We sell motion kits online to small machine builders and to workshops refitting older mills, routers and packaging machines. I want our own AC servo motor with its matching drive: 1 kW, 2000 rpm, 5 N m continuous, 15 N m for a second or two when an axis starts, 3000 rpm at light load, 17-bit position feedback and single-phase 220 V. We'd make 20,000 sets a year. It's a mid-priced product: buyers compare us with the cheap sets but won't forgive a dead one. Sets travel by parcel, and many returns in this trade are really wiring mistakes, so think about both. Cables are sold separately.

The motor has to drop into a standard 130 frame mounting: four 9 mm holes on a 145 mm circle, pilot 110 h7 and 5 mm high, shaft 22 h6 reaching 56 mm out with 47 mm usable, an 8 x 7 mm key and an M6 thread in the end. Keep it within 185 mm behind the mounting face. People hang belt pulleys on these, so allow 980 N sideways at the middle of the usable shaft and 392 N along it either way, for 15,000 hours at 2000 rpm. It gets coolant spray and chips (IP65). Holding a load with the power off isn't needed.

The drive goes in a cabinet at up to 40 °C, in a space 50 wide, 190 high and 200 mm deep with its plugs in. Whatever a customer touches while setting it up must be safely separated from the mains (IEC 61800-5-1), and an emergency stop must cut the torque even if the software hangs. The whole set should stay under 9 kg. We have the usual motor-trade suppliers: machining, forging, sheet metal, moulding, casting of all kinds, gear cutting, stamping, extrusion, grinding, winding, painting and board assembly.

---

### What the pulley and the cabinet ask for

At 2000 rpm, 5 N m is 1.05 kW, so the rating is consistent. The hard load is the belt: 980 N acts 32.5 mm in front of the mounting face, outside both bearings. In the cabinet the hard limit is the 50 mm width, which has to hold mains electronics, touchable electronics and cooling.

### Direct drive with ten poles

A smaller motor with a 3:1 reducer would need only 1.7 N m, but it would turn at 9000 rpm for 3000 at the output. It would also add backlash and a gear stage to a 185 mm length limit. I drive the shaft directly.

The stator has 12 slots and the rotor ten surface magnets. With 180 turns per phase, a 45 mm stack, about 1.0 T in the gap and a 38 mm gap radius, torque per ampere is 3/√2 × 2 × 180 × 0.93 × 1.0 × 0.045 × 0.038 ≈ 1.2 N m. That means about 4.1 A rated and 12 to 13 A at peak. The motor generates about 73 V per 1000 rpm, so at 3000 rpm it reaches what a 310 V link can supply, and the last stretch needs field weakening.

Separate stator teeth would be easier to wind, but they put twelve joints in a ring that must stay round. I keep full-ring laminations, with 3 mm slot mouths for a winding needle and a 2.4 mm lane between neighbouring coils. The air gap is 0.8 mm: a 77 mm bore around a 75.4 mm banded rotor.

### Holding the iron when the motor is hot

The housing is aluminium and grows more than the steel stack. From 20 to 90 °C the difference is 11 × 10⁻⁶ × 116 × 70 = 0.09 mm. The laminations are therefore 0.09 to 0.22 mm larger than their seat, and the housing is warmed to about 140 °C to take them. At the loosest fit almost no grip remains at 90 °C, so an M4 set screw in a notch backs it up. At 15 N m it would carry about 260 N.

The rotor core is pressed on the shaft 0.01 to 0.105 mm tight, over a 10 x 8 key.

### Bearings sized by the belt

The bearing centres are 81 mm apart and the belt pulls 47.5 mm beyond the front one. The front bearing sees 980 × 128.5/81 = 1555 N, the rear one 575 N. With 392 N pulling outward and 100 N of spring preload, the front equivalent load is about 0.56 × 1555 + 1.9 × 492 = 1.8 kN. A 6305, rated at 23.4 kN, lasts (23.4/1.81)³ = 2160 million turns, or 18,000 h. A 6205 has the same bore but only about 14.8 kN, and would last about 4600 h.

The front bearing is fixed both ways by shoulders and circlips, so it takes thrust in either direction. The rear 6204 floats on a wave spring, which lets the shaft grow. An O-ring in its seat stops the outer ring creeping.

The C45 shaft's critical notch is the circlip groove, 23.9 mm across. There 980 N × 39 mm = 38 N m gives 29 MPa. Tripled for the sharp groove, that is still well below the roughly 250 MPa the steel stands in repeated bending.

### A body of straight tube and cast ends

A die-cast housing 92 mm long would need draft in its bore, up to about 1.6 mm per side at 1°, all to be machined away. An extrusion is straight, and its cooling grooves and the four ways for the tie screws cost no machining. It is sawn, then bored from both ends.

The two shields, the encoder cover and the connector block have ribs, pockets or bosses, so they are die cast in A380, with 0.6 mm left on turned faces. Cast iron for these parts and the housing would add roughly 3 kg and break the 9 kg limit.

Four M5 x 110 screws clamp the body from the front, their heads sunk below the mounting face. At 15 N m the joints must carry 15/0.0675 = 222 N, against about 3 kN of friction from four screws at 5 kN each.

Stator and rotor each take 90 sheets of 0.5 mm. That is 1.8 million of each a year, which suits progressive dies.

### Keeping coolant out and earth connected

A lip seal closes the shaft. O-rings of 1.5 mm cord, squeezed 20%, close both shields and the cover, and flat gaskets close the connectors. Paint and rubber would isolate the metal parts, so the housing's joint faces stay bare, and the connector block has bare lands that reach through its gaskets.

### Mains and fingers in 45 mm

The power board is 147 x 148 mm and already fills the drive's side, so the control board cannot sit beside it. The boards are stacked 6 mm apart. On the power board a 7 mm strip without copper separates mains from touchable circuits, and only reinforced parts cross it. A polycarbonate sheet between the boards and a wall in the case continue the barrier.

The stop input acts on the power module's shutdown pin through isolators, without the software. A chopper feeds an external resistor when a heavy load is braked.

### Getting 33 W out

Module and rectifier lose 33 W at rated load. Fins and base offer about 0.055 m². In still air, at 7 W/m²K, that means 33/(0.055 × 7) = 86 K above the cabinet, or about 126 °C, and the drive stops itself at 90 °C. A 50 mm fan let into the fins should bring the heat sink to about 76 °C, if it raises the 7 to 17 W/m²K, which has yet to be measured.

The heat sink is die cast, because its board bosses, component seats and mounting foot rule out a constant extruded section. It carries the whole drive. Case and side cover are flame-retardant PC-ABS mouldings.

### Leads, plugs and parcels

The phase leads lie in loops inside the connector block, so its receptacle can be drawn out and unplugged. The encoder lead has a loop for taking off the cover. The drive's two terminal plugs differ in pitch and pole count, and each is keyed by a rib. A tethered cap protects the power receptacle in transit; the packing is still to be designed.

### Assembly and service

The wound stator is shrunk into the housing, which then goes on the rear shield. The rotor is built into the front shield with its bearing, circlips and seal, and is guided into the stator as one unit before the tie screws go in. Connector block, encoder and cover follow.

The drive builds up from the heat sink: fan, case, keys and display, power board, barrier sheet, control board, side cover. Six screws open it again. The encoder is reached through four cover screws.

### Check against the brief

- **Mounting sizes:** met as drawn: four 9 mm holes on 145, pilot 109.98 x 5, shaft 21.994 x 56 with 47 usable, key 8 x 7, M6. The h7 and h6 limits must still be set.
- **Length behind the face:** met, 166 mm against 185.
- **Shaft loads and life:** met by calculation, 18,000 h against 15,000 at the front bearing, which is the worse one.
- **Power, 5 N m and 3000 rpm:** to be tested. The gap flux is an estimate.
- **15 N m:** to be tested. The controller allows it for 3 s, and on single-phase supply only up to about 1500 rpm.
- **17 bits:** met by the bought encoder.
- **Drive space:** met with the two terminal plugs and the lever, 45.2 x 169 x 179.5 mm against 50 x 190 x 200. The encoder cable's plug, sold separately, has 43 mm in front of the drive, and a USB plug only 21 mm above it: to be tested. Where a straight plug is too long, an angled one is needed.
- **Mass:** met on an estimate of 7.7 kg against 9.
- **IP65, mains separation, emergency stop, 40 °C cabinet and parcel drops:** to be tested.
- **Wiring mistakes:** not prevented. Mains and motor wires share the nine-pole plug and can be swapped. The motor needs its own, different plug, and the terminals need printed names.
- **Price level:** not costed.

Besides the wiring, two faults stay open. The stator has almost no grip at 90 °C and the loosest fit, so both limits of the laminations' diameter must rise as far as the housing's stress allows. The fan draws through the drive's right side, so a neighbour pushed against it would starve it; that side needs spacer ribs, within the 4.8 mm left of the 50. One trade-off remains: there is no holding brake, so vertical axes need their own.

design.py (build123d, millimetres) builds the pieces and their assembly, and ends with product, the parts list, where each made piece names the folder of its shop programs. Its other words: bodies: what moves as one, the first standing still; joins: how the copies of a body hold; joints: a tree, each at 0 in the pose drawn; holds_by: the pair that keeps a setting, or hand, or load; stops: copies that meet at the end of a range; followers: pushed along until they touch; cables: drawn only; order: each copy with the way it comes from, and how far; show: about six seconds of the product at work; stands: false if it is held, hung or bolted down; mounted: what a wall, door or bench holds; set: formed after fitting; yearly: how many are made in a year; spec: the ratings, loads, sizes and flows of such a product; drives: what moves each axis; tools: tool points with their payload; tolerances: datums, sizes and fits that matter, by piece. Part 1 of 3:

FILE: design.py
"""AC servo motor of the 130 frame (1 kW, 2000 rpm, 220 V, 17-bit encoder) and its drive."""
import functools
import math

from build123d import *


UP = (Align.CENTER, Align.CENTER, Align.MIN)
DOWN = (Align.CENTER, Align.CENTER, Align.MAX)
CUT = Mode.SUBTRACT
STOCK = 0.6  # machining stock on the die castings
LEAD_IN = 0.5
EDGE_BREAK = 0.4  # at the flange's holes, and what facing leaves of the chamfers cast on the shields' rims
PITCH = {3: 0.5, 4: 0.7, 5: 0.8, 6: 1.0}
CLEAR = {3: 3.4, 4: 4.5, 5: 5.5}
SPRING_WASHER_T = 0.5  # DIN 137, pressed flat

# ---------------------------------------------------------------- motor: outside
FRAME, FRAME_R, FLANGE_T = 130, 8, 14
BODY_L, HOUSING_L, REAR_T = 166, 92, 10.5
HOUSING_Z = BODY_L - FLANGE_T - HOUSING_L
COVER_H = HOUSING_Z - REAR_T
MOUNT_D, MOUNT_PCD = 9, 145  # 130 frame: four holes of 9 on a circle of 145
PILOT_D, PILOT_H = 109.98, 5  # 130 frame: pilot 110 h7
RECESS_D, RECESS_Z, HUB_D, HUB_TOP, RIB_W = 99, -1, 62, 4, 3
TIE_PCD, TIE_ANGLE, TIE_L, TIE_SINK_D, TIE_SINK = 135, 31.5, 110, 10, 6
TIE_WAY_D = 6  # the tie screws' ways in the extrusion leave room for its scatter
WING, WING_R, WING_CHAMFER = 82, 1.5, 6
GROOVE_W, GROOVE_FIRST, GROOVE_PITCH, GROOVE_DEPTHS = 2.4, 21.5, 5.2, (5, 5, 3, 3)
FLUTE_D, FLUTE_FIRST, FLUTE_PITCH = 2, 51.5, 4
LABEL_W, LABEL_H, LABEL_R, LABEL_T, LABEL_Z = 37, 60, 2.5, 0.2, 130.5
BLOCK, BLOCK_R, BLOCK_H, BLOCK_Z, BLOCK_PITCH = 39, 4.5, 21, 80, 30
GASKET_T, GASKET_SET = 1, 0.8  # free and squeezed
SOCKET_D, SOCKET_L, SOCKET_T, SOCKET_TAIL_D, CUP_PITCH, CUP_L = 28, 25, 2.5, 24, 9, 11  # YD28 flange receptacle
CAP_D, CAP_L, CAP_RIM_D, CAP_T, CAP_TAB, CAP_LUG = 33, 22, 38, 2.5, 27.5, 23.5
BLOCK_Y = -FRAME / 2 - GASKET_SET
SOCKET_Y = BLOCK_Y - BLOCK_H - GASKET_SET
CAP_Y = SOCKET_Y - SOCKET_L - CAP_T + CAP_L

# ---------------------------------------------------------------- motor: inside
SLOTS, POLES, SHEET, SHEETS, STACK_Z = 12, 10, 0.5, 90, 89
STACK = SHEET * SHEETS
STATOR_D, STATOR_FIT, STATOR_BORE = 116, 0.1, 77  # shrink fit
STATOR_LIMITS, STATOR_SEAT_LIMITS = [-0.01, 0.095], [-0.025, 0]  # under and over: the hot housing still grips the stator
NOTCH_W, NOTCH_DEPTH, NOTCH_Z = 4.2, 1.2, STACK_Z + STACK / 2  # a set screw in this notch backs the shrink fit up
TOOTH_W, TOOTH_TIP, TOOTH_ROOT, SLOT_MOUTH, SLOT_R = 10.5, 40, 51, 3, 0.5
PEG_D, PEG_PCD, LINER_T, INSULATOR_D, INSULATOR_T, CROWN_H, GUARD_H = 2.5, 108, 0.25, 112, 2.5, 3.7, 8.7
GUARD_IN, GUARD_OUT = 39.3, 51.8  # radii
NEEDLE_LANE = 2.4  # between two coils
CORE_AF, CORE_BORE, CORE_HOLE_D, CORE_HOLE_PCD, NIB_H = 67, 32, 5, 48, 1
CORE_BORE_LIMITS = [-0.045, 0.025]  # under and over: every core is tight on its seat
MAGNET_D, MAGNET_W, BAND_T, DISC_D, DISC_BORE, DISC_T = 75, 18, 0.2, 72, 32.2, 2  # air gap 0.8
EXTRUDED_BORE, REGISTER_D, REGISTER_L = 113, 117, 6
BLOCK_BORE, BLOCK_LID, LEAD_HOLE_D, LEAD_Z, LEAD_PLUG, LEAD_PLUG_L = 30, 3, 11, BLOCK_Z - 6, 15, 7
BOND_D, BOND_DEPTH, LUG_Z, LUG_ANGLE = 33, 0.3, BLOCK_Z + 6.5, 225  # the bare spot face under earth lug and connector block
SPIGOT_FIT, SPIGOT_L, SPIGOT_BORE = 0.04, 5.5, 109
CORD, GLAND_W, GLAND_DEPTH, GLAND_AT = 1.5, 2.1, 1.2, 1.9  # O-ring grooves, 20% squeeze
FRONT_BEARING, FRONT_BEARING_Z = (25, 36.6, 62, 17), 142.5
REAR_BEARING, REAR_BEARING_Z = (20, 28.6, 47, 14), 63  # 6204
SEAL_BORE, SEAL_D, SEAL_H, SEAL_Z = 24, 35, 7, 162.5
BORE_CLIP = (65, 2, 2.15)  # DIN 472 62: groove diameter, clip, groove width
SHAFT_CLIP = (23.9, 1.2, 1.3)  # DIN 471 25
CORING_D, FLANGE_POCKETS = 120, [[(-29, 63), (-29, 45), (37, 42), (43.5, 48.5), (44, 55), (52, 63)],
                                 [(42, 38.5), (48, 30), (53, 40.5), (63, 42), (63, 52), (56, 45), (48, 44.5)]]
FRONT_WEB_Z, FRONT_HUB_D, FRONT_HUB_END = -5, 72, -28
SEAL_STOP_D = 34.3  # the shaft's circlip passes it spread, for which DIN 471 25 asks 34.2
FRONT_RELIEF_D, FRONT_RELIEF_Z = 54, SEAL_Z - 1 - BODY_L
REAR_HUB_D, REAR_HUB_TOP, REAR_FLOOR, REAR_WEB_Z, REAR_HOLE_D, REAR_RIM = 59, 19, 1, -4, 24, 3.5
COVER_D, COVER_BORE, COVER_FLOOR, COVER_FLANGE_D, COVER_FLANGE_T, COVER_PCD = 68, 61, 3, 76, 4, 86
PAD, PAD_Y, PAD_Z, PAD_PITCH, PAD_HOLE_D = 28, -36, 24, 19, 16  # encoder receptacle
ENCODER_D, ENCODER_H, ENCODER_PCD, ENCODER_EAR_T, ENCODER_HUB_D = 44, 25, 53, 3, 14
ENCODER_Z = HOUSING_Z + REAR_WEB_Z
REAR_SEAT_D, SEAT_GLAND_Z = REAR_BEARING[2] + 0.02, 9  # the rear bearing floats, and an O-ring keeps it from creeping
BLOCK_THREAD, COVER_THREAD, ENCODER_THREAD, POST_THREAD, PAD_THREAD = 5.3, 9.1, 5.8, 5.5, 4  # depths

# ---------------------------------------------------------------- shaft
SHAFT_D, SHAFT_OUT, SHAFT_USABLE, SHAFT_EDGE = 21.994, 56, 47, 0.4  # 22 h6
KEY_W, KEY_H, KEY_L, KEY_BACK, KEY_FLOOR, KEY_FIT, TIP_THREAD = 8, 7, 36, 4, 7, 0.03, 20  # DIN 6885 key in a P9 keyway, M6 in the end
SHAFT_Z, STUB_D, STUB_L, COLLAR_D, SEAT_FIT, CORE_FIT = 41, 7.98, 8, 35, 0.012, 0.06
CORE_KEY_W, CORE_KEY_H, CORE_KEY_FLOOR, CORE_KEY_TOP, CORE_KEY_Z = 10, 8, 11, 19.3, STACK_Z + STACK / 2  # DIN 6885 key under the rotor core
FLAT_Y, FLAT_L = 3.5, 7.5  # a flat on the stub, in line with the keys, clocks the encoder's magnet to the poles
SHAFT_TOP = BODY_L + SHAFT_OUT
KEY_Z = SHAFT_TOP - KEY_BACK - KEY_L / 2
KEYWAYS = [(KEY_W, KEY_FLOOR, KEY_Z), (CORE_KEY_W, CORE_KEY_FLOOR, CORE_KEY_Z)]
SHAFT_STEPS = [  # diameter, and the height at which it ends
    (STUB_D, SHAFT_Z + STUB_L), (16, REAR_BEARING_Z - 1), (REAR_BEARING[0] + SEAT_FIT, REAR_BEARING_Z + REAR_BEARING[3]),
    (26, STACK_Z - DISC_T - 3), (COLLAR_D, STACK_Z - DISC_T), (CORE_BORE + CORE_FIT, STACK_Z + STACK + DISC_T + 1), (31, FRONT_BEARING_Z),
    (FRONT_BEARING[0] + SEAT_FIT, SEAL_Z + 0.5), (SEAL_BORE, SHAFT_TOP - SHAFT_USABLE), (SHAFT_D, SHAFT_TOP)]

# ---------------------------------------------------------------- drive, from its lower left front corner
DRIVE_W, DRIVE_H, DRIVE_D, FOOT = 45, 154, 157, 15
WALL, WALL_DRAFT, EDGE_R = 2, 0.55, 0.8
INSIDE_R, CASE_GAP, GATE_GAP = WALL / 2, 0.2, 0.7  # between the case's walls, to the heat sink, and behind the side cover's gate
REAR_X, MID_X, MID_Y, REAR_Y, BACK_Y, BASE_T = 22, 30.5, 56.7, 95, 152, 4  # the steps in which the case meets the heat sink
STEP_LEAN = math.tan(math.radians(3))  # the halves of both tools shut on each other along these steps
FIN_FIRST, FIN_PITCH, FINS, FIN_ROOT, FIN_END, BACK_DRAFT = 67, 8, 10, 2.7, 8, 0.4
FIX_D, FIX_X, FIX_TOP, FIX_PITCH = 5.2, 38.5, 149.5, 160
EARTH_XS, EARTH_Z, EARTH_PAD = (6, 16.5), -7.5, 2
VENT_W, VENT_L, VENT_PITCH = 1.6, 7.5, 11.5
VENT_LEFT, VENT_RIGHT = (5, 8.2, 14.4, 17.6), (35.7, 38.9)
VENT_GROUPS = [(VENT_RIGHT, 24.5, 3), (VENT_LEFT, 71.5, 2), (VENT_LEFT, 98.5, 5)]  # columns, first row, rows
HATCH, TOP_SEAM, SEAM_X, SEAM_W = (14.4, 52.3, 12.4, 20), (6.2, 40.5, 45), 4.2, 1.4
USB_AT, LAMP_AT, PORT_W, PORT_L, PORT_TOP, LAMP_D = (10.5, 33.8), (12, 22.8), 4.6, 8.4, DRIVE_H - 1.1, 2.4
PORT_WAYS = [(*USB_AT, PORT_L + 0.4), (*LAMP_AT, LAMP_D + 1)]  # grooves inside the top, by which socket and lamp reach their ports
WINDOW_X, WINDOW_Z, WINDOW_W, WINDOW_H, WINDOW_R, WINDOW_T = 25, 145.2, 34, 15.4, 0.5, 0.75
KEYS_X, KEYS_Z, KEYS_PITCH, BUTTON_W, BUTTON_H, BUTTON_OUT = 25.3, 131.7, 6.3, 4.8, 6.2, 2.5
KEY_SEAT, BUTTON_FLANGE, SWITCH_H, SWITCH_BODY, STROKE = 2.4, 1, 4.3, 3.3, 0.25
JACK_X, JACK_Z, JACK_GAP, JACK_W, JACK_H, SLIT = 22.4, 111.5, 3.4, 9.6, 13.4, 0.8  # blanked network ports
SIGNAL_X, SIGNAL_Z, SIGNAL_ROWS, SIGNAL_PITCH, SIGNAL_W, SIGNAL_OUT = 15, 80.3, 11, 3.5, 13.4, 18
POWER_X, POWER_Z, POWER_POLES, POWER_PITCH, POWER_OUT = 17.2, 26, 9, 5, 17
FEEDBACK_X, FEEDBACK_Z, FEEDBACK_END, FEEDBACK_H = 16.5, 54.7, 27, 6.4
FEEDBACK_MOUTH = (11.2, 5.6)  # for an IEEE 1394 plug of six poles
HEADER_Y, HEADER_L, HEADER_PINS_Y, NOSE_Y = 2.6, 8.6, 12.2, 10
POWER_PIN, SIGNAL_PIN, PIN_TIP_Y = 1, 0.8, 4  # square contact pins
POWER_NOSE, SIGNAL_NOSE, POLARITY_RIB, POLARITY_AT = 6.4, 10.8, 1.2, 2.5  # the rib that polarises each pair lies so many pitches above its middle
PCB, CONTROL_X, SPACER, DISPLAY_Y = 1.6, 4, 6, 9.6
POWER_BOARD_X = CONTROL_X + PCB + SPACER
POWER_BOARD = [(3, 3), (150, 3), (150, 118), (141, 118), (141, 130), (150, 130), (150, 151), (46, 151), (46, 138), (19, 138), (19, 49.2), (3, 49.2)]  # y, z
CONTROL_BOARD = [(3, 51), (112, 51), (112, 151), (3, 151)]
DISPLAY_BOARD = [(8, 122.2), (42.6, 122.2), (42.6, 151.4), (8, 151.4)]  # x, z
CONTROL_POSTS = [(62, 146), (62, 76), (106, 112)]
POSTS = CONTROL_POSTS + [(62, 8), (144, 8), (144, 144)]
SPACER_THREAD, SIDE_SCREW_SUNK = 3.5, 0.6
LUGS = [(x, y, z) for x, y in ((MID_X, 79), (REAR_X, 127)) for z in (6, DRIVE_H - 6)]
LUG_W, LUG_T = 16, 2.5
LEDGES, POWER_LEDGE_Y = (59.1, 102.5), 19.5
PARTITION_Z, PARTITION_END, ROOT_R = 50.35, 18.8, 0.8  # a wall between the mains header and the encoder's socket
BARRIER_SHEET = [(19, 44), (118, 44), (118, 97), (84, 97), (84, 141), (19, 141)]  # between the mains side of the power board and the control board
SHEET_PADS, SHEET_PAD, SHEET_PAD_T, SHEET_HOLE_D = [(26, 72), (26, 132), (68, 128), (93, 66)], 8, 3, 6.5
MODULE_Y, MODULE_Z, MODULE_PITCH, MODULE_T, SEAT_H = 123.1, 58.4, 39.3, 5.4, 0.8  # SDIP-25L
MODULE_FIRST_PIN, MODULE_SIGNAL_ROW, MODULE_POWER_ROW = -20.85, 11.8, -13.4  # from its centre
MODULE_SIGNAL_PINS = (0, 2.35, 5.95, 8.3, 10.65, 14.25, 16.6, 20.2, 22.55, 24.9, 28.5, 30.85, 34.45, 36.8, 39.15, 41.5)
MODULE_POWER_PINS = (41.45, 36.75, 32.05, 27.35, 20.85, 14.35, 9.65, 4.95, 0.25)
BRIDGE_AT, BRIDGE_W, BRIDGE_H, BRIDGE_T, BRIDGE_HOLE = (79, 71.2), 23, 19, 6.8, 7.5  # KBU
BRIDGE_PINS = [((k - 1.5) * 5.08, -13.7) for k in range(4)]  # from its hole
CHOPPER_AT, CHOPPER_TAB, SENSOR_AT, SENSOR_TAB = (119, 17), 2.7, (143.5, 104), 1.3
TO_220_L, TO_220_W, TO_220_T, TO_220_HOLE = 15.9, 10.2, 4.5, 3.3
TO_220_PINS = [(-15.6, -2.54), (-19.6, 0), (-15.6, 2.54)]  # from its hole; the middle lead is bent further out
LINK_D, LINK_H, LINK_PITCH, LINK_PIN_L, LINKS = 30, 25, 10, 4, [(38, 24 + 32 * k) for k in range(4)]  # 4 from the heat sink, 6.9 from the signal contacts
RELAY_AT, SUPPLY_AT, STACKER_AT, STACKER_ROWS, DISPLAY_PLUG_Z = (79.5, 108.3), (75, 128), (106, 134), 12, 130
FAN, FAN_T, FAN_HUB, FAN_PITCH, FAN_X, FAN_Y, FAN_GUARD_T = 50, 10, 22, 40, 31.5, 126, 1  # let into the fins behind the power module
FAN_LEAD_AT, FAN_LEAD_HOLE_D, FAN_SOCKET_AT = (146.5, 124), 8, (124, 124)
FAN_SCREWS = [(FAN_Y + y * FAN_PITCH / 2, MODULE_Z + z * FAN_PITCH / 2) for y in (-1, 1) for z in (-1, 1)]
MODULE_SCREWS = [(MODULE_Y + side * MODULE_PITCH / 2, MODULE_Z) for side in (-1, 1)]
SEAT_SCREWS = [*MODULE_SCREWS, BRIDGE_AT, CHOPPER_AT, SENSOR_AT]
SEATS = [(MODULE_Y, MODULE_Z, 46, 24), (BRIDGE_AT[0], BRIDGE_AT[1] + BRIDGE_HOLE - BRIDGE_H / 2, BRIDGE_W, BRIDGE_H),  # centre, width and height
         *[(y + TO_220_HOLE - TO_220_L / 2, z, 17, 12) for y, z in (CHOPPER_AT, SENSOR_AT)]]
DRIVE_LABEL, LINING, LINING_T = (44, 70, 2), (24, 58, 2), 0.5  # width, height and corner of label and insulating sheet
SINK_INSIDE = [(0, BACK_Y + REAR_X * STEP_LEAN), (REAR_X, BACK_Y), (REAR_X, REAR_Y + (MID_X - REAR_X) * STEP_LEAN), (MID_X, REAR_Y),
               (MID_X, MID_Y + (DRIVE_W - MID_X) * STEP_LEAN), (DRIVE_W, MID_Y)]
KEY_XS = [KEYS_X + (k - 2) * KEYS_PITCH for k in range(5)]
SIGNAL_ZS = [SIGNAL_Z + ((SIGNAL_ROWS - 1) / 2 - k) * SIGNAL_PITCH for k in range(SIGNAL_ROWS)]
POWER_ZS = [POWER_Z + ((POWER_POLES - 1) / 2 - k) * POWER_PITCH for k in range(POWER_POLES)]
DRIVE = Pos(66.5, -42, 0) * Rot(0, 0, -5) * Rot(math.degrees(math.atan2(FOOT, BACK_Y)), 0, 0)


# ================================================================ helpers
def polar(r, angle):
    return r * math.cos(math.radians(angle)), r * math.sin(math.radians(angle))


def ring_of(pcd, count, start=0):
    return [polar(pcd / 2, start + k * 360 / count) for k in range(count)]


def square_of(pitch):
    return [(x * pitch / 2, y * pitch / 2) for x, y in ((-1, -1), (1, -1), (1, 1), (-1, 1))]


def outline(points, plane=Plane.XY):
    """A polygon on a plane; a third number rounds that corner."""
    with BuildSketch(plane) as sketch:
        with BuildLine():
            Polyline(*[p[:2] for p in points], close=True)
        make_face()
        for u, v, radius in (p for p in points if len(p) == 3):
            fillet(sketch.vertices().sort_by_distance((u, v, 0))[0], radius)
    return sketch.sketch


def half_section(points):
    return outline(points, Plane.XZ)


def drafted(section, plane, depth, angle):
    """A sketch drawn out from a plane with draft, backward if depth is negative; its sides are true planes and cones."""
    with BuildPart() as prisms:
        for face in section.faces():
            with BuildPart() as prism:
                extrude(face, depth, dir=(0, 0, 1))
                draft(prism.faces().filter_by(Plane.XY, reverse=True), Plane.XY, math.copysign(angle, depth))
    return plane.location * prisms.part


def rectangles(places, width, height, radius=0):
    with BuildSketch() as sketch:
        with Locations(*places):
            Rectangle(width, height)
        if radius:
            fillet(sketch.vertices(), radius)
    return sketch.sketch


def tapped(size, depth):
    """A blind thread below each current location, with the tap drill's run-on."""
    Cylinder(size / 2, depth, align=DOWN, mode=CUT)
    Cylinder((size - PITCH[size]) / 2, depth + 2 * PITCH[size], align=DOWN, mode=CUT)


def spigot_line(d):
    """Radius and distance from the shoulder along a spigot with its O-ring groove, for a bore of d."""
    r, root = (d - SPIGOT_FIT) / 2, d / 2 - GLAND_DEPTH
    return [(r, 0), (r, GLAND_AT), (root, GLAND_AT), (root, GLAND_AT + GLAND_W), (r, GLAND_AT + GLAND_W), (r, SPIGOT_L - LEAD_IN), (r - LEAD_IN, SPIGOT_L)]


def wing_outline(inset=0):
    """The square with relieved corners that housing and rear shield share."""
    a, b, c = FRAME / 2 - inset, WING / 2 - inset, WING_CHAMFER + 0.6 * inset
    quarter = [(a, b, WING_R), (b + c, b, WING_R), (b, b + c, WING_R), (b, a, WING_R)]
    return [(x * cs - y * sn, x * sn + y * cs, r) for cs, sn in ((1, 0), (0, 1), (-1, 0), (0, -1)) for x, y, r in quarter]


# ================================================================ motor: made pieces
def flange_coring():
    """Pockets behind the flange and the hub that keep their walls even"""
    under, depth, relief = -FLANGE_T - STOCK, FLANGE_T + STOCK + FRONT_WEB_Z, FRONT_RELIEF_Z - STOCK
    pockets = [outline(pocket) for pocket in FLANGE_POCKETS]
    with BuildSketch() as corner:
        add(pockets)
        Circle(CORING_D / 2, mode=CUT)
        fillet(corner.vertices(), 0.8)
    with BuildSketch() as sectors:  # eight ribs are left round the seal
        Circle(FRONT_RELIEF_D / 2 - 1.5)
        Circle(SEAL_D / 2 + 2.8, mode=CUT)
        with PolarLocations(FRONT_RELIEF_D / 2, 8, 22.5):
            Rectangle(FRONT_RELIEF_D / 2, RIB_W, mode=CUT)
    with BuildPart() as coring:
        with PolarLocations(0, 4):
            add(drafted(corner.sketch, Plane.XY.offset(under), depth, 3))
        with Locations(*[(x, y, under) for x, y in square_of(FRAME - 13)]):
            Cone(2.75, 2.25, depth, align=UP)
        add(drafted(sectors.sketch, Plane.XY.offset(relief), -relief, 2.5))
    return coring.part


@functools.cache
def front_shield_casting():
    seat, shoulder = FRONT_BEARING[2] / 2 - STOCK, FRONT_BEARING_Z + FRONT_BEARING[3] - BODY_L - STOCK
    under, end, relief = -FLANGE_T - STOCK, -FLANGE_T - SPIGOT_L - STOCK, FRONT_RELIEF_Z - STOCK
    with BuildPart() as casting:
        add(drafted(rectangles([(0, 0)], FRAME, FRAME, FRAME_R), Plane.XY.offset(under), FLANGE_T + 2 * STOCK, 1))
        chamfer(casting.edges().group_by(Axis.Z)[-1], STOCK + EDGE_BREAK)
        Cylinder(REGISTER_D / 2, 4 * FLANGE_T, mode=CUT)
        revolve(half_section([
            (SEAL_STOP_D / 2 - STOCK, relief), (SEAL_D / 2 - STOCK, HUB_TOP), (HUB_D / 2, HUB_TOP, 0.8), (HUB_D / 2 + 0.4, RECESS_Z, 1),
            (RECESS_D / 2 - 0.4, RECESS_Z, 1), (RECESS_D / 2, PILOT_H, 0.8), (PILOT_D / 2 + STOCK - 0.2, PILOT_H), (PILOT_D / 2 + STOCK, STOCK),
            (REGISTER_D / 2 + STOCK, STOCK), (REGISTER_D / 2 + STOCK, under), (REGISTER_D / 2 + STOCK - 0.2, end), (SPIGOT_BORE / 2 + 0.6, end),
            (SPIGOT_BORE / 2, FRONT_WEB_Z, 1.5), (FRONT_HUB_D / 2 + 0.8, FRONT_WEB_Z, 1.5), (FRONT_HUB_D / 2, FRONT_HUB_END - STOCK), (seat + 0.2, FRONT_HUB_END - STOCK),
            (seat - 0.4, shoulder), (FRONT_RELIEF_D / 2 - STOCK, shoulder), (FRONT_RELIEF_D / 2 - STOCK - 0.2, relief)]), Axis.Z)
        ribs = ((RECESS_Z - 1, HUB_TOP - RECESS_Z + 0.5, HUB_D / 2 - 1.5, RECESS_D / 2 + 1.5), (FRONT_WEB_Z + 1, -8, FRONT_HUB_D / 2 - 2, SPIGOT_BORE / 2 + 1))
        for level, height, inner, outer in ribs:  # in the recess, and behind the web
            rib = drafted(rectangles([(0, 0)], outer - inner, RIB_W + 0.4), Plane.XY.offset(level), height, 3)
            with PolarLocations((inner + outer) / 2, 4, 45):
                add(rib)
        roots = casting.edges().filter_by(GeomType.LINE).filter_by_position(Axis.Z, RECESS_Z - 0.01, RECESS_Z + 0.01)
        fillet([edge for edge in roots if edge.length > (RECESS_D - HUB_D) / 4], 0.8)
        add(flange_coring(), mode=CUT)
        with Locations(*[(x, y, under) for x, y in ring_of(MOUNT_PCD, 4, 45)]):
            Cone(MOUNT_D / 2 - 0.8, MOUNT_D / 2 - 0.3, FLANGE_T + 2 * STOCK, align=UP, mode=CUT)
        with Locations(*[(x, y, STOCK) for x, y in ring_of(TIE_PCD, 4, TIE_ANGLE)]):
            Cone(TIE_SINK_D / 2 - 0.7, TIE_SINK_D / 2 - 0.4, TIE_SINK, align=DOWN, mode=CUT)
            Cone(1.9, 2.4, FLANGE_T + 2 * STOCK, align=DOWN, mode=CUT)
    return casting.part


def make_front_shield():
    far, seat, foot = FRAME, FRONT_BEARING[2] / 2, FRONT_BEARING_Z - BODY_L
    shoulder, seal, groove = foot + FRONT_BEARING[3], SEAL_Z - BODY_L, BORE_CLIP[0] / 2
    with BuildPart() as shield:
        add(front_shield_casting())
        revolve(half_section([(far, 0), (PILOT_D / 2, 0), (PILOT_D / 2, PILOT_H - LEAD_IN), (PILOT_D / 2 - 2 * LEAD_IN, PILOT_H + LEAD_IN), (far, PILOT_H + LEAD_IN)]), Axis.Z, mode=CUT)
        revolve(half_section([(far, -FLANGE_T), *[(r, -FLANGE_T - h) for r, h in spigot_line(REGISTER_D)], (SPIGOT_BORE / 2 - 2, -FLANGE_T - SPIGOT_L),
                              (SPIGOT_BORE / 2 - 2, FRONT_HUB_END), (far, FRONT_HUB_END)]), Axis.Z, mode=CUT)
        revolve(half_section([
            (0, HUB_TOP + LEAD_IN), (SEAL_D / 2 + 2 * LEAD_IN, HUB_TOP + LEAD_IN), (SEAL_D / 2, HUB_TOP - LEAD_IN), (SEAL_D / 2, seal), (SEAL_STOP_D / 2, seal),
            (SEAL_STOP_D / 2, FRONT_RELIEF_Z), (FRONT_RELIEF_D / 2, FRONT_RELIEF_Z), (FRONT_RELIEF_D / 2, shoulder), (seat, shoulder), (seat, foot), (groove, foot),
            (groove, foot - BORE_CLIP[2]), (seat, foot - BORE_CLIP[2]), (seat, FRONT_HUB_END + LEAD_IN), (seat + LEAD_IN, FRONT_HUB_END),
            (FRONT_HUB_D / 2 + 2, FRONT_HUB_END), (FRONT_HUB_D / 2 + 2, FRONT_HUB_END - 2), (0, FRONT_HUB_END - 2)]), Axis.Z, mode=CUT)
        with Locations(*ring_of(MOUNT_PCD, 4, 45)):
            Cylinder(MOUNT_D / 2, FLANGE_T, align=DOWN, mode=CUT)
        with Locations(*ring_of(TIE_PCD, 4, TIE_ANGLE)):
            Cylinder(TIE_SINK_D / 2, TIE_SINK, align=DOWN, mode=CUT)
            Cylinder(CLEAR[5] / 2, FLANGE_T, align=DOWN, mode=CUT)
        face = shield.faces().filter_by(Plane.XY).filter_by_position(Axis.Z, -0.01, 0.01).sort_by(SortBy.AREA)[-1]
        chamfer([edge for mouth in face.inner_wires() for edge in mouth.edges() if edge.radius < TIE_SINK_D], EDGE_BREAK)
    return shield.part


def housing_section():
    body = outline(wing_outline())
    with BuildSketch() as section:
        add(body)
        with PolarLocations(0, 4):
            for side in (-1, 1):
                for k, depth in enumerate(GROOVE_DEPTHS):
                    with Locations((FRAME / 2, side * (GROOVE_FIRST + k * GROOVE_PITCH))):
                        SlotOverall(2 * depth, GROOVE_W, mode=CUT)
                with Locations(*[(FLUTE_FIRST + k * FLUTE_PITCH, side * WING / 2) for k in range(3)]):
                    Circle(FLUTE_D / 2, mode=CUT)
        fillet([v for v in section.vertices() if max(abs(v.X), abs(v.Y)) > FRAME / 2 - 0.01 and min(abs(v.X), abs(v.Y)) < WING / 2 - WING_R - 0.1], 0.6)
        Circle(EXTRUDED_BORE / 2, mode=CUT)
        with Locations(*ring_of(TIE_PCD, 4, TIE_ANGLE)):
            Circle(TIE_WAY_D / 2, mode=CUT)
    return section.sketch


def make_housing():
    register, step, top, lead = REGISTER_D / 2, STACK_Z - HOUSING_Z, HOUSING_L, 0.8
    with BuildPart() as housing:
        extrude(housing_section(), HOUSING_L)
        revolve(half_section([(0, 0), (register + lead, 0), (register, lead), (register, REGISTER_L), (0, REGISTER_L)]), Axis.Z, mode=CUT)
        revolve(half_section([(0, step), (STATOR_D / 2, step), (STATOR_D / 2, top - REGISTER_L - LEAD_IN), (register, top - REGISTER_L),
                              (register, top - lead), (register + lead, top), (0, top)]), Axis.Z, mode=CUT)
        with Locations(Location((0, -FRAME / 2, BLOCK_Z - HOUSING_Z), (90, 0, 0))):
            Cylinder(BOND_D / 2, BOND_DEPTH, align=DOWN, mode=CUT)
            for d, z in ((LEAD_HOLE_D, LEAD_Z), (4, LUG_Z)):
                with Locations((0, z - BLOCK_Z)):
                    Cylinder(d / 2, 12, align=DOWN, mode=CUT)
            with Locations(*square_of(BLOCK_PITCH)):
                tapped(3, BLOCK_THREAD)
        with Locations(Location((0, -FRAME / 2, NOTCH_Z - HOUSING_Z), (90, 0, 0))):  # under the label
            Cylinder(4 / 2, 12, align=DOWN, mode=CUT)
    return housing.part


@functools.cache
def rear_shield_casting():
    seat, under, web, end = REAR_BEARING[2] / 2 - STOCK, -REAR_T - STOCK, REAR_WEB_Z - STOCK, SPIGOT_L + STOCK
    rim = outline(wing_outline(REAR_RIM))
    rib = drafted(rectangles([(0, 0)], (FRAME - COVER_FLANGE_D) / 2, RIB_W + 0.4), Plane.XY.offset(REAR_WEB_Z + 1), -REAR_T - REAR_WEB_Z, 3)
    tie = drafted(rectangles([(0, 0)], 6, 8.4), Plane.XY, under, 2)
    with BuildPart() as casting:
        add(drafted(outline(wing_outline()), Plane.XY.offset(STOCK), under - STOCK, 1))
        add(drafted(rim, Plane.XY.offset(under), REAR_WEB_Z - under, 3), mode=CUT)
        revolve(half_section([(SPIGOT_BORE / 2, 0), (REGISTER_D / 2 + STOCK, 0), (REGISTER_D / 2 + STOCK - 0.2, end), (SPIGOT_BORE / 2 + 0.4, end)]), Axis.Z)
        revolve(half_section([(0, 0), (REAR_HUB_D / 2 + 0.3, 0), (REAR_HUB_D / 2 - 0.3, REAR_HUB_TOP + STOCK), (0, REAR_HUB_TOP + STOCK)]), Axis.Z)
        revolve(half_section([(0, 0), (COVER_FLANGE_D / 2 + 0.5, 0), (COVER_FLANGE_D / 2, under), (COVER_D / 2 - STOCK + 0.2, under), (COVER_D / 2 - STOCK - 0.2, web), (0, web)]), Axis.Z)
        with PolarLocations((COVER_FLANGE_D + FRAME) / 4 - 1.5, 4):  # ribs from the ring to the rim
            add(rib)
        with PolarLocations((COVER_FLANGE_D + COVER_PCD) / 4 - 1, 4, 45):  # webs from the ring to the cover's bosses
            add(tie)
        with Locations(*ring_of(TIE_PCD, 4, TIE_ANGLE), *ring_of(COVER_PCD, 4, 45)):
            Cone(4.6, 5.1, -under, align=DOWN)
        with Locations(*ring_of(COVER_PCD, 4, 45)):
            Cone(4.2, 3.8, 2.5, align=UP)
        chamfer(casting.faces().group_by(Axis.Z)[0].sort_by(SortBy.AREA)[-1].outer_wire().edges(), STOCK + EDGE_BREAK)
        fillet(casting.faces().filter_by(Plane.XY).filter_by_position(Axis.Z, STOCK - 0.1, STOCK + 0.1).sort_by(SortBy.AREA)[-1].edges(), 1)
        revolve(half_section([(0, web), (REAR_HOLE_D / 2 - STOCK - 0.3, web), (REAR_HOLE_D / 2 - STOCK, REAR_FLOOR + STOCK), (seat - 0.4, REAR_FLOOR + STOCK),
                              (seat + 0.2, REAR_HUB_TOP + STOCK), (0, REAR_HUB_TOP + STOCK)]), Axis.Z, mode=CUT)
        with Locations(*[(x, y, under) for x, y in ring_of(TIE_PCD, 4, TIE_ANGLE)]):
            Cone(1.9, 1.5, REAR_T + 2 * STOCK, align=UP, mode=CUT)
        with Locations(*[(x, y, under) for x, y in ring_of(COVER_PCD, 4, 45)]):
            Cone(1.55, 1.25, 8, align=UP, mode=CUT)
    return casting.part


def make_rear_shield():
    far, seat, bore = FRAME, REAR_SEAT_D / 2, COVER_D / 2
    with BuildPart() as shield:
        add(rear_shield_casting())
        revolve(half_section([(far, 0), *spigot_line(REGISTER_D), (SPIGOT_BORE / 2 - 2, SPIGOT_L), (SPIGOT_BORE / 2 - 2, REAR_HUB_TOP), (far, REAR_HUB_TOP)]), Axis.Z, mode=CUT)
        revolve(half_section([
            (0, REAR_HUB_TOP + 2), (REAR_HUB_D / 2 + 2, REAR_HUB_TOP + 2), (REAR_HUB_D / 2 + 2, REAR_HUB_TOP), (seat + LEAD_IN, REAR_HUB_TOP), (seat, REAR_HUB_TOP - LEAD_IN),
            (seat, SEAT_GLAND_Z + GLAND_W), (seat + GLAND_DEPTH, SEAT_GLAND_Z + GLAND_W), (seat + GLAND_DEPTH, SEAT_GLAND_Z), (seat, SEAT_GLAND_Z),
            (seat, REAR_FLOOR), (REAR_HOLE_D / 2, REAR_FLOOR), (REAR_HOLE_D / 2, REAR_WEB_Z + LEAD_IN), (REAR_HOLE_D / 2 + LEAD_IN, REAR_WEB_Z), (bore, REAR_WEB_Z),
            (bore, 0.8 - REAR_T), (bore + 0.8, -REAR_T), (far, -REAR_T), (far, -REAR_T - 2), (0, -REAR_T - 2)]), Axis.Z, mode=CUT)
        with Locations(*ring_of(TIE_PCD, 4, TIE_ANGLE)):
            Cylinder(5 / 2, REAR_T, align=DOWN, mode=CUT)
        with Locations(*[Location((x, y, -REAR_T), (180, 0, 0)) for x, y in ring_of(COVER_PCD, 4, 45)]):
            tapped(4, COVER_THREAD)
        with Locations(*[Location((x, y, REAR_WEB_Z), (180, 0, 0)) for x, y in ring_of(ENCODER_PCD, 2)]):
            tapped(3, ENCODER_THREAD)
    return shield.part


@functools.cache
def encoder_cover_casting():
    r, flange, neck, parting, end = COVER_D / 2, COVER_FLANGE_D / 2, COVER_H - COVER_FLANGE_T, COVER_H + STOCK, COVER_H + SPIGOT_L + STOCK
    with BuildSketch() as ears:
        with PolarLocations(COVER_PCD / 2 - 5, 4, 45):
            SlotCenterToCenter(10, 10)
    with BuildPart() as casting:
        revolve(half_section([(0, 0), (r - 1.2, 0, 3), (r, neck), (flange - 0.2, neck), (flange, parting), (r + STOCK, parting), (r + STOCK - 0.2, end), (0, end)]), Axis.Z)
        add(drafted(ears.sketch, Plane.XY.offset(parting), neck - parting, 2))
        add(drafted(rectangles([(0, PAD_Y - 1.5 + 8)], PAD + 2, 16, 2), Plane.XY.offset(parting), PAD_Z - PAD / 2 - 1 - parting, 1.2))
        revolve(half_section([(0, COVER_FLOOR), (COVER_BORE / 2 - 1.3, COVER_FLOOR, 2), (COVER_BORE / 2, end), (0, end)]), Axis.Z, mode=CUT)
    return casting.part


def make_encoder_cover():
    with BuildPart() as cover:
        add(encoder_cover_casting())
        revolve(half_section([(FRAME / 2, COVER_H), *[(r, COVER_H + h) for r, h in spigot_line(COVER_D)], (0, COVER_H + SPIGOT_L), (0, COVER_H + 10), (FRAME / 2, COVER_H + 10)]), Axis.Z, mode=CUT)
        with Locations(*[(x, y, COVER_H) for x, y in ring_of(COVER_PCD, 4, 45)]):
            Cylinder(CLEAR[4] / 2, COVER_FLANGE_T, align=DOWN, mode=CUT)
        with Locations(Location((0, PAD_Y, PAD_Z), (90, 0, 0))):
            Box(2 * PAD, PAD + 4, 5, align=UP, mode=CUT)
            Cylinder(PAD_HOLE_D / 2, 12, align=DOWN, mode=CUT)
            with Locations(*square_of(PAD_PITCH)):
                tapped(3, PAD_THREAD)
    return cover.part


def make_connector_block():
    land, tail, foot, lid, top = BOND_D / 2 - 0.15, SOCKET_TAIL_D / 2 + 0.25, GASKET_SET + BOND_DEPTH, BLOCK_H - BLOCK_LID, BLOCK_H + GASKET_SET
    with BuildPart() as block:
        with BuildSketch():
            RectangleRounded(BLOCK, BLOCK, BLOCK_R)
        extrude(amount=BLOCK_H, taper=1)
        Cone(land - 0.1, land, foot, align=DOWN)  # two bare lands reach through the gaskets, and earth block and receptacle
        with Locations((0, 0, BLOCK_H)):
            Cone(land, land - 0.1, GASKET_SET, align=UP)
        revolve(half_section([(0, -foot), (BLOCK_BORE / 2, -foot), (BLOCK_BORE / 2 - 0.5, lid, 1), (tail + 0.1, lid), (tail, top), (0, top)]), Axis.Z, mode=CUT)
        with Locations(*square_of(BLOCK_PITCH)):
            Cone(CLEAR[3] / 2 + 0.5, CLEAR[3] / 2, BLOCK_H, align=UP, mode=CUT)
    return block.part


POWER_GASKET = (BLOCK, BLOCK_PITCH, BOND_D)  # side, screw pitch, opening
ENCODER_GASKET = (PAD, PAD_PITCH, PAD_HOLE_D)


def gasket_section(side, pitch, opening):
    with BuildSketch() as section:
        RectangleRounded(side, side, (side - pitch) / 2)
        Circle(opening / 2, mode=CUT)
        with Locations(*square_of(pitch)):
            Circle(CLEAR[3] / 2, mode=CUT)
    return section.sketch


def make_power_gasket():
    with BuildPart() as gasket:
        extrude(gasket_section(*POWER_GASKET), GASKET_T)
    return gasket.part


def make_encoder_gasket():
    with BuildPart() as gasket:
        extrude(gasket_section(*ENCODER_GASKET), GASKET_T)
    return gasket.part


def make_dust_cap():
    rim, root = CAP_L - CAP_T, CAP_RIM_D / 2 - 2
    tabs = outline([(root, -8), (root + 3, -4.5, 4), (CAP_TAB, -3.5, 3), (CAP_TAB, 3.5, 3), (root + 3, 4.5, 4), (root, 8),  # pull tab
                    (-root, 8), (-CAP_LUG, 2.5, 2), (-CAP_LUG, -2.5, 2), (-root, -8)])  # lug for the tether
    with BuildPart() as cap:
        with BuildSketch(Plane.XY.offset(rim)):
            Circle(CAP_RIM_D / 2)
            add(tabs)
        extrude(amount=CAP_T)
        Cone(CAP_D / 2 - 0.3, CAP_D / 2, rim, align=UP)
        Cone(SOCKET_D / 2, SOCKET_D / 2 - 0.25, rim, align=UP, mode=CUT)
        revolve(half_section([(12.3, CAP_L), (12.6, CAP_L - 0.7), (14.2, CAP_L - 0.7), (14.5, CAP_L)]), Axis.Z, mode=CUT)
        with Locations((3.5 - CAP_LUG, 0, rim)):
            Cylinder(1, CAP_T, align=UP, mode=CUT)
    return cap.part


def make_motor_label():
    with BuildPart() as label:
        with BuildSketch():
            RectangleRounded(LABEL_W, LABEL_H, LABEL_R)
        extrude(amount=LABEL_T)
    return label.part


def shaft_line():
    """Radius and height along the shaft; each step has a chamfer, and a low step is all chamfer."""
    line = [(STUB_D / 2 - SHAFT_EDGE, 0), (STUB_D / 2, SHAFT_EDGE)]
    for (d, end), (following, _) in zip(SHAFT_STEPS, SHAFT_STEPS[1:]):
        z, low, high, way = end - SHAFT_Z, min(d, following) / 2, max(d, following) / 2, 1 if following > d else -1
        step = [(low, z), (high - SHAFT_EDGE, z), (high, z + way * SHAFT_EDGE)] if high - low > 2 * SHAFT_EDGE else [(low, z), (high, z + way * (high - low))]
        line += step[::way]
    return line + [(SHAFT_D / 2, SHAFT_TOP - SHAFT_Z - SHAFT_EDGE), (SHAFT_D / 2 - SHAFT_EDGE, SHAFT_TOP - SHAFT_Z)]


def make_shaft():
    foot = SHAFT_TOP - SHAFT_Z
    with BuildPart() as shaft:
        revolve(half_section([(0, 0), *shaft_line(), (0, foot)]), Axis.Z)
        groove = FRONT_BEARING_Z + FRONT_BEARING[3] - SHAFT_Z
        revolve(half_section([(SHAFT_CLIP[0] / 2, groove), (COLLAR_D, groove), (COLLAR_D, groove + SHAFT_CLIP[2]), (SHAFT_CLIP[0] / 2, groove + SHAFT_CLIP[2])]), Axis.Z, mode=CUT)
        for width, floor, z in KEYWAYS:
            with BuildSketch(Plane.XZ.offset(-floor)):
                with Locations((0, z - SHAFT_Z)):
                    SlotOverall(KEY_L, width - KEY_FIT, rotation=90)
            extrude(amount=-KEY_H, mode=CUT)
        with Locations((0, FLAT_Y, 0)):
            Box(STUB_D, STUB_D, FLAT_L, align=(Align.CENTER, Align.MIN, Align.MIN), mode=CUT)
        with Locations((0, 0, foot)):
            tapped(6, TIP_THREAD)
    return shaft.part


def beside(along, across):
    """A point of the slot about +x, measured along and across the tooth next to it."""
    cs, sn = polar(1, 180 / SLOTS)
    return along * cs + across * sn, along * sn - across * cs


def slot_outline(inset=0, mouth=STATOR_BORE / 2 - 1.5):
    """One stator slot about +x, between two parallel teeth; inset moves its walls inward."""
    cs, sn = polar(1, 180 / SLOTS)
    tip, root, flank = TOOTH_TIP + inset, TOOTH_ROOT - inset, TOOTH_W / 2 + inset
    half = [(mouth, SLOT_MOUTH / 2), (*beside(tip, (tip * sn - SLOT_MOUTH / 2) / cs), SLOT_R), (*beside(tip, flank), SLOT_R - inset), (*beside(root, flank), SLOT_R - inset)]
    return [(p[0], -p[1], *p[2:]) for p in half] + [(root / cs, 0, SLOT_R)] + half[::-1]


def notch_outline():
    floor, beyond = NOTCH_DEPTH - STATOR_D / 2, -STATOR_D / 2 - 0.6
    return [(-NOTCH_W / 2, beyond), (NOTCH_W / 2, beyond), (NOTCH_W / 2, floor, 0.3), (-NOTCH_W / 2, floor, 0.3)]


def make_stator_lamination():
    slot, notch = outline(slot_outline()), outline(notch_outline())
    with BuildPart() as lamination:
        with BuildSketch():
            Circle((STATOR_D + STATOR_FIT) / 2)
            Circle(STATOR_BORE / 2, mode=CUT)
            with PolarLocations(0, SLOTS, 180 / SLOTS):
                add(slot, mode=CUT)
            with Locations(*ring_of(PEG_PCD, 3)):
                Circle(PEG_D / 2, mode=CUT)
            add(notch, mode=CUT)
        extrude(amount=SHEET)
    return lamination.part


def core_outline():
    """Ten flats for the magnets, with a nib between each two."""
    flat, side = CORE_AF / 2, MAGNET_W / 2 + 0.1
    pole = [(flat + NIB_H, -side, 0.3), (flat, -side), (flat, side), (flat + NIB_H, side, 0.3)]
    return [(p[0] * cs - p[1] * sn, p[0] * sn + p[1] * cs, *p[2:]) for cs, sn in ring_of(2, POLES) for p in pole]


def core_keyway_outline():
    side, inside = CORE_KEY_W / 2 + 0.01, CORE_BORE / 2 - 3
    return [(-side, inside), (side, inside), (side, CORE_KEY_TOP, 0.25), (-side, CORE_KEY_TOP, 0.25)]


CORE_HOLES = ring_of(CORE_HOLE_PCD, POLES // 2, -90)  # the sheets are stacked and bonded on pins through these


def make_rotor_lamination():
    with BuildPart() as lamination:
        extrude(outline(core_outline()), SHEET, dir=(0, 0, 1))
        Cylinder(CORE_BORE / 2, SHEET, align=UP, mode=CUT)
        extrude(outline(core_keyway_outline()), SHEET, dir=(0, 0, 1), mode=CUT)
        with Locations(*CORE_HOLES):
            Cylinder(CORE_HOLE_D / 2, SHEET, align=UP, mode=CUT)
    return lamination.part


def make_balance_disc():
    with BuildPart() as disc:
        Cylinder(DISC_D / 2, DISC_T, align=UP)
        Cylinder(DISC_BORE / 2, DISC_T, align=UP, mode=CUT)
    return disc.part


COIL_IN, COIL_OUT, COIL_WINDOW = TOOTH_TIP + 0.6, TOOTH_ROOT - 0.6, TOOTH_W + 2 * LINER_T + 0.1


def make_end_insulator():
    window = outline(slot_outline())
    with BuildPart() as bobbin:
        with BuildSketch(Plane.YZ.offset(COIL_IN - 0.8)):  # a crown on the tooth, for the wire to bend over
            with Locations((0, CROWN_H / 2)):
                RectangleRounded(TOOTH_W - 0.1, CROWN_H, 1.2)
        extrude(amount=COIL_OUT - COIL_IN + 1.6)
        for at, thickness, width, height in ((GUARD_IN, 1.2, 16, 7), (GUARD_OUT, 1.4, 20, GUARD_H)):  # guards inside and outside the coil
            with BuildSketch(Plane.XY.offset(INSULATOR_T)):
                with Locations((at, 0)):
                    Rectangle(thickness, width)
            extrude(amount=height, taper=1)
    with BuildPart() as insulator:
        with BuildSketch():
            Circle(INSULATOR_D / 2)
            Circle(STATOR_BORE / 2 + 0.1, mode=CUT)
            with PolarLocations(0, SLOTS, 180 / SLOTS):
                add(window, mode=CUT)
        extrude(amount=INSULATOR_T)
        with PolarLocations(0, SLOTS):
            add(bobbin.part)
        with Locations(*ring_of(PEG_PCD, 3)):
            Cone(PEG_D / 2 - 0.2, PEG_D / 2 - 0.1, 3, align=DOWN)
    return insulator.part


# ================================================================ motor: bought parts
def make_slot_liner():  # it runs through both end insulators
    length = STACK + 2 * INSULATOR_T
    with BuildPart() as liner:
        extrude(outline(slot_outline()), length, dir=(0, 0, 1))
        extrude(outline(slot_outline(LINER_T)), length, dir=(0, 0, 1), mode=CUT)
        Box(2 * TOOTH_TIP + 4, SLOT_MOUTH + 0.6, length, align=UP, mode=CUT)
    return liner.part


def make_slot_wedge():  # folded to a T: its wings lap the liner and shut the slot, its web parts the two coils
    cs, sn = polar(1, 180 / SLOTS)
    under, over, edge = TOOTH_TIP + LINER_T, TOOTH_TIP + 2 * LINER_T, COIL_WINDOW / 2 + 0.3
    half = [beside(under, edge), beside(over, edge), ((over - LINER_T * sn) / cs, LINER_T), ((TOOTH_ROOT - 2 * LINER_T) / cs, LINER_T)]
    with BuildPart() as wedge:
        extrude(outline([(under / cs, 0), *half, *[(x, -y) for x, y in half[::-1]]]), STACK + 2 * INSULATOR_T, dir=(0, 0, 1))
    return wedge.part


def coil_build(at):
    """How thick the turns lie on the tooth, at that distance from the axis."""
    return at * math.tan(math.pi / SLOTS) - (NEEDLE_LANE + COIL_WINDOW) / 2


def make_coil():
    height = STACK + 2 * CROWN_H
    with BuildPart() as coil:
        for at in (COIL_IN, COIL_OUT):
            build = coil_build(at)
            with BuildSketch(Plane.YZ.offset(at)):
                RectangleRounded(COIL_WINDOW + 2 * build, height + 2 * build, build + 1.2)
        loft(ruled=True)
        with BuildSketch(Plane.YZ):
            RectangleRounded(COIL_WINDOW, height, 1.2)
        extrude(amount=TOOTH_ROOT, mode=CUT)
    return coil.part


def make_magnet():
    with BuildPart() as magnet:
        Cylinder(MAGNET_D / 2, STACK, align=UP)
        with Locations((CORE_AF / 2, 0, 0)):
            Box(MAGNET_D, MAGNET_W, STACK, align=(Align.MIN, Align.CENTER, Align.MIN), mode=Mode.INTERSECT)
    return magnet.part


def make_ring(bore, outside, height, edge=0):
    with BuildPart() as ring:
        Cylinder(outside / 2, height, align=UP)
        if edge:
            chamfer(ring.edges().filter_by(GeomType.CIRCLE), edge)
        Cylinder(bore / 2, height, align=UP, mode=CUT)
    return ring.part


def make_bearing_ring(sizes, inner):
    bore, split, outside, width = sizes
    return make_ring(bore, split, width) if inner else make_ring(split, outside, width, 0.3)


def make_circlip(groove, far, thickness):
    with BuildPart() as clip:
        with BuildSketch():
            Circle(max(groove, far) / 2)
            Circle(min(groove, far) / 2, mode=CUT)
            with Locations(*[polar((groove + far) / 4 + math.copysign(0.6, far - groove), side * 420 / groove) for side in (-1, 1)]):
                Circle(abs(far - groove) / 4 + 0.5)
                Circle(1, mode=CUT)
            with Locations((groove / 2, 0)):
                Rectangle(groove / 2, 3, mode=CUT)
        extrude(amount=thickness)
    return clip.part


def make_wave_spring():
    height, strip, r = REAR_BEARING_Z - HOUSING_Z - REAR_FLOOR, 0.5, REAR_BEARING[2] / 2 - 0.3
    wave = [(x, (height - strip) * (1 + math.cos(math.pi * x / 15)) / 2) for x in range(-24, 25, 3)]
    with BuildPart() as spring:
        extrude(half_section(wave + [(x, z + strip) for x, z in wave[::-1]]), r + 1, both=True)
        Cylinder(r, 3 * height, mode=Mode.INTERSECT)
        Cylinder(r - 3.5, 3 * height, mode=CUT)
    return spring.part


def make_shaft_seal():
    lip, case = SEAL_BORE / 2, SEAL_D / 2 + 0.05
    with BuildPart() as seal:
        revolve(half_section([(case, 0), (case, SEAL_H), (lip + 0.3, SEAL_H), (lip + 1, 4), (lip - 0.1, 2), (lip + 0.8, 0.8), (lip + 2.4, 0.8),
                              (lip + 2.4, SEAL_H - 1.6), (case - 1.6, SEAL_H - 1.6), (case - 1.6, 0)]), Axis.Z)
    return seal.part

def make_o_ring(bore):
    with BuildPart() as ring:
        Torus((bore + CORD) / 2, CORD / 2)
    return ring.part


def make_parallel_key(width, height):
    with BuildPart() as key:
        with BuildSketch():
            SlotOverall(KEY_L, width, rotation=90)
        extrude(amount=height)
        chamfer(key.edges().group_by(Axis.Z)[-1], 0.3)
    return key.part


def make_receptacle(side, pitch, flange, barrel, length, tail, cups, cup_l, keyed_tail=False):
    with BuildPart() as receptacle:
        with BuildSketch():
            RectangleRounded(side, side, (side - pitch) / 2)
            with Locations(*square_of(pitch)):
                Circle(1.6, mode=CUT)
        extrude(amount=flange)
        Cylinder(barrel / 2, length, align=UP)
        chamfer(receptacle.edges().group_by(Axis.Z)[-1], LEAD_IN)
        Cylinder(tail / 2, cup_l - 5, align=DOWN)
        with Locations((0, 0, flange + 3)):
            Cylinder(barrel / 2 - 2, length, align=UP, mode=CUT)
            with Locations((0, barrel / 2 - 2.2)):
                Box(2, 2, length - flange - 4, align=UP)  # key for the plug
        with Locations(*[(x, y, -cup_l) for x, y in square_of(cups)]):
            Cylinder(cups / 6, cup_l + length - 4, align=UP)
        if keyed_tail:
            with Locations((0, LEAD_PLUG / 2 - 1, 5 - cup_l)):
                Box(3.2, 2.2, 4.2, align=UP, mode=CUT)
    return receptacle.part


def make_lead_plug():  # the leads leave by its four sides
    with BuildPart() as plug:
        Box(LEAD_PLUG, LEAD_PLUG, LEAD_PLUG_L, align=DOWN)
        fillet(plug.edges().filter_by(Axis.Z), 2)
        with Locations((0, LEAD_PLUG / 2 - 1)):  # key
            Box(3, 2, 4, align=UP)
        with Locations(*square_of(CUP_PITCH)):
            Cylinder(CUP_PITCH / 6, 5.5, align=DOWN, mode=CUT)
    return plug.part


def make_encoder():
    with BuildPart() as encoder:
        Cylinder(ENCODER_D / 2, ENCODER_H, align=DOWN)
        chamfer(encoder.edges().group_by(Axis.Z)[0], 1)
        with BuildSketch():
            SlotCenterToCenter(ENCODER_PCD, 6.4)
            with Locations(*ring_of(ENCODER_PCD, 2)):
                Circle(1.6, mode=CUT)
        extrude(amount=-ENCODER_EAR_T)
        Cylinder(REAR_HOLE_D / 2 - 0.02, 2.5, align=UP)
        with Locations((0, 0, SHAFT_Z - 3 - 1.8 - ENCODER_Z)):
            Cylinder(ENCODER_HUB_D / 2 + 2.5, ENCODER_H, align=UP, mode=CUT)
        with Locations((0, 10, -ENCODER_H)):  # keyed socket for the lead
            Box(10, 6, 3, align=DOWN)
            with Locations((0, 0, -3)):
                Box(8, 4, 3, align=UP, mode=CUT)
    return encoder.part


def make_encoder_plug():
    with BuildPart() as plug:
        Box(8, 4, 5, align=DOWN)
    return plug.part


def make_magnet_hub():
    with BuildPart() as hub:
        with Locations((0, 0, -3)):
            Cylinder(ENCODER_HUB_D / 2, 10, align=UP)
        with BuildSketch():
            Circle(4)
            with Locations((0, FLAT_Y + 0.02)):
                Rectangle(STUB_D, 1, align=(Align.CENTER, Align.MIN), mode=CUT)
        extrude(amount=7, mode=CUT)
        with Locations(Location((0, 0, 3.5), (0, 90, 0)), Location((0, 0, 3.5), (-90, 0, 0))):
            Cylinder(3 / 2, ENCODER_HUB_D, align=UP, mode=CUT)
    return hub.part


def make_earth_lug():
    with BuildPart() as lug:
        Cylinder(4, 0.8, align=UP)
        Box(9, 3.4, 0.8, align=(Align.MIN, Align.CENTER, Align.MIN))
        with Locations(Location((6, 0, 1.8), (0, 90, 0))):
            Cylinder(1.8, 5, align=UP)
        Cylinder(2.15, 3, mode=CUT)
    return lug.part


def make_bushing(hole, length, bore):
    with BuildPart() as bushing:
        Cylinder(hole / 2, length, align=DOWN)
        Cylinder(hole / 2 + 1, 1.5, align=UP)
        Cylinder(bore / 2, 3 * length, mode=CUT)
    return bushing.part


def make_star_splice():
    with BuildPart() as splice:
        Box(4, 10, 4, align=DOWN)
        fillet(splice.edges().filter_by(Axis.Y), 1.2)
    return splice.part


def make_screw(size, length, head):
    """head: "cap" ISO 4762, "pan" ISO 7045, "sunk" ISO 10642 or "set" ISO 4026."""
    r, tip = size / 2, 0.12 * size
    d, h = {"cap": {4: (7, 4), 5: (8.5, 5)}, "pan": {3: (5.6, 2.4), 4: (8, 3.1)}, "sunk": {3: (6.7, 0)}, "set": {3: (3, 0), 4: (4, 0)}}[head][size]
    top = {"cap": [(r, 0), (d / 2, 0), (d / 2, 0.9 * h), (d / 2 - 0.1 * h, h)], "pan": [(r, 0), (d / 2, 0), (d / 2, 0.45 * h), (0.3 * d, h)],
           "sunk": [(r, -1.86), (d / 2, 0)], "set": [(r, 0)]}[head]
    with BuildPart() as screw:
        revolve(half_section([(0, -length), (r - tip, -length), (r, tip - length), *top, (0, h)]), Axis.Z)
        with BuildSketch(Plane.XY.offset(h)):
            if head == "pan":
                Rectangle(size, size / 4)
                Rectangle(size / 4, size)
            else:
                RegularPolygon({"cap": size - 1, "sunk": 2, "set": size / 2}[head] / 2, 6, major_radius=False)
        extrude(amount=-size / 2, mode=CUT)
    return screw.part


# ================================================================ drive: made pieces
def across(x):
    """The plane on which the drive's y and z are sketched, at its x."""
    return Plane.YZ.offset(x)


def base_x(y):
    return REAR_X if y > REAR_Y else MID_X


def earth_seat(x):
    """Where an earth screw's washer meets its pad, which has draft."""
    return BACK_Y - EARTH_PAD + (REAR_X - x - 4.5) * math.tan(math.radians(1))


@functools.cache
def heat_sink_casting():
    top, lean, post_top = DRIVE_H, BACK_DRAFT, POWER_BOARD_X + PCB - STOCK
    with BuildPart() as casting:
        extrude(outline([(REAR_X, BACK_Y + 1), *SINK_INSIDE[2:], (DRIVE_W, MID_Y + 2.5),
                         (MID_X + BASE_T, MID_Y + 3.2, 1), (MID_X + BASE_T, REAR_Y + 3.8), (REAR_X + BASE_T, REAR_Y + 4.2, 1), (REAR_X + BASE_T, BACK_Y + 1)]), top, dir=(0, 0, 1))
        extrude(half_section([(REAR_X, 0), (DRIVE_W, 0), (DRIVE_W, lean)]), DRIVE_D, dir=(0, 1, 0), mode=CUT)
        extrude(outline([*SINK_INSIDE[:2], (DRIVE_W, BACK_Y + lean), (DRIVE_W, DRIVE_D + lean), (REAR_X, DRIVE_D + 2 * lean), (0, DRIVE_D + lean)],
                        Plane.XY.offset(-FOOT)), top + FOOT, dir=(0, 0, 1))
        extrude(half_section([(0, lean - FOOT, 2), (REAR_X, -FOOT), (DRIVE_W, lean - FOOT, 2), (DRIVE_W, top - lean, 2), (REAR_X, top), (0, top - lean)]),
                DRIVE_D + 2, dir=(0, 1, 0), mode=Mode.INTERSECT)
        add(drafted(rectangles([(BACK_Y, EARTH_Z)], 2 * EARTH_PAD, 10), across(REAR_X), -REAR_X, 1))  # pad for the earth screws
        for x, root, angle in ((REAR_X, FIN_ROOT, 1.5), (MID_X, FIN_ROOT - 0.2, 2)):
            fins = [(y, top / 2) for k in range(FINS) if base_x(y := FIN_FIRST + k * FIN_PITCH) == x]
            add(drafted(rectangles(fins, root, top - 2 * FIN_END), across(x + 2), DRIVE_W - x - 2, angle))
        for y, z in POSTS:  # bosses for the boards
            with Locations(across(post_top).location * Pos(y, z)):
                Cone(3, 3.6, base_x(y) - post_top + 1, align=UP)
        fillet([edge for face in casting.faces().filter_by(Plane.YZ) for root in face.inner_wires() for edge in root.edges()], 0.8)
        add(drafted(rectangles([(FAN_Y, MODULE_Z)], FAN - 3, FAN + 2), across(DRIVE_W + 0.5), FAN_X - DRIVE_W - 1, 2), mode=CUT)  # the fins are lower under the fan
        with Locations(*[across(FAN_X).location * Pos(y, z) for y, z in FAN_SCREWS]):
            Cone(3.6, 3.2, FAN_X - REAR_X - BASE_T + 1, align=DOWN)
        for y, z, width, height in SEATS:
            add(drafted(rectangles([(y, z)], width, height, 2), across(base_x(y) + 1), -1 - SEAT_H - STOCK, 5))
    return casting.part


def make_heat_sink():
    with BuildPart() as sink:
        add(heat_sink_casting())
        with Locations((0, DRIVE_D, 0)):
            Box(3 * DRIVE_W, 2, 3 * DRIVE_H, align=(Align.CENTER, Align.MIN, Align.CENTER), mode=CUT)
        with BuildSketch(Plane.XZ.offset(-DRIVE_D)):
            with Locations((FIX_X, FIX_TOP)):
                Circle(FIX_D / 2)
            with Locations((FIX_X, FIX_TOP - FIX_PITCH - 5)):
                SlotCenterToCenter(10, FIX_D, rotation=90)
            with Locations(*[(x, EARTH_Z) for x in EARTH_XS]):
                Circle(4 / 2)
        extrude(amount=DRIVE_D - BACK_Y + EARTH_PAD + 1, mode=CUT)
        for y, z in POSTS:
            with Locations(Location((POWER_BOARD_X + PCB, y, z), (0, -90, 0))):
                Cylinder(4, 1, align=UP, mode=CUT)
                tapped(3, POST_THREAD)
        for y, z, width, height in SEATS:
            with Locations(across(base_x(y) - SEAT_H).location * Pos(y, z)):
                Box(width + 1, height + 1, 1, align=DOWN, mode=CUT)
        for places, d, depth in (([*SEAT_SCREWS, *[lug[1:] for lug in LUGS]], 3, BASE_T), (FAN_SCREWS, 3, FAN_X - REAR_X), ([FAN_LEAD_AT], FAN_LEAD_HOLE_D, BASE_T)):
            with Locations(*[across(base_x(y) - 1).location * Pos(y, z) for y, z in places]):
                Cylinder(d / 2, depth + 2, align=UP, mode=CUT)
    return sink.part


CASE_PLAN = [(0, 0), (DRIVE_W, 0), *[(x, y - CASE_GAP) for x, y in SINK_INSIDE[::-1]]]
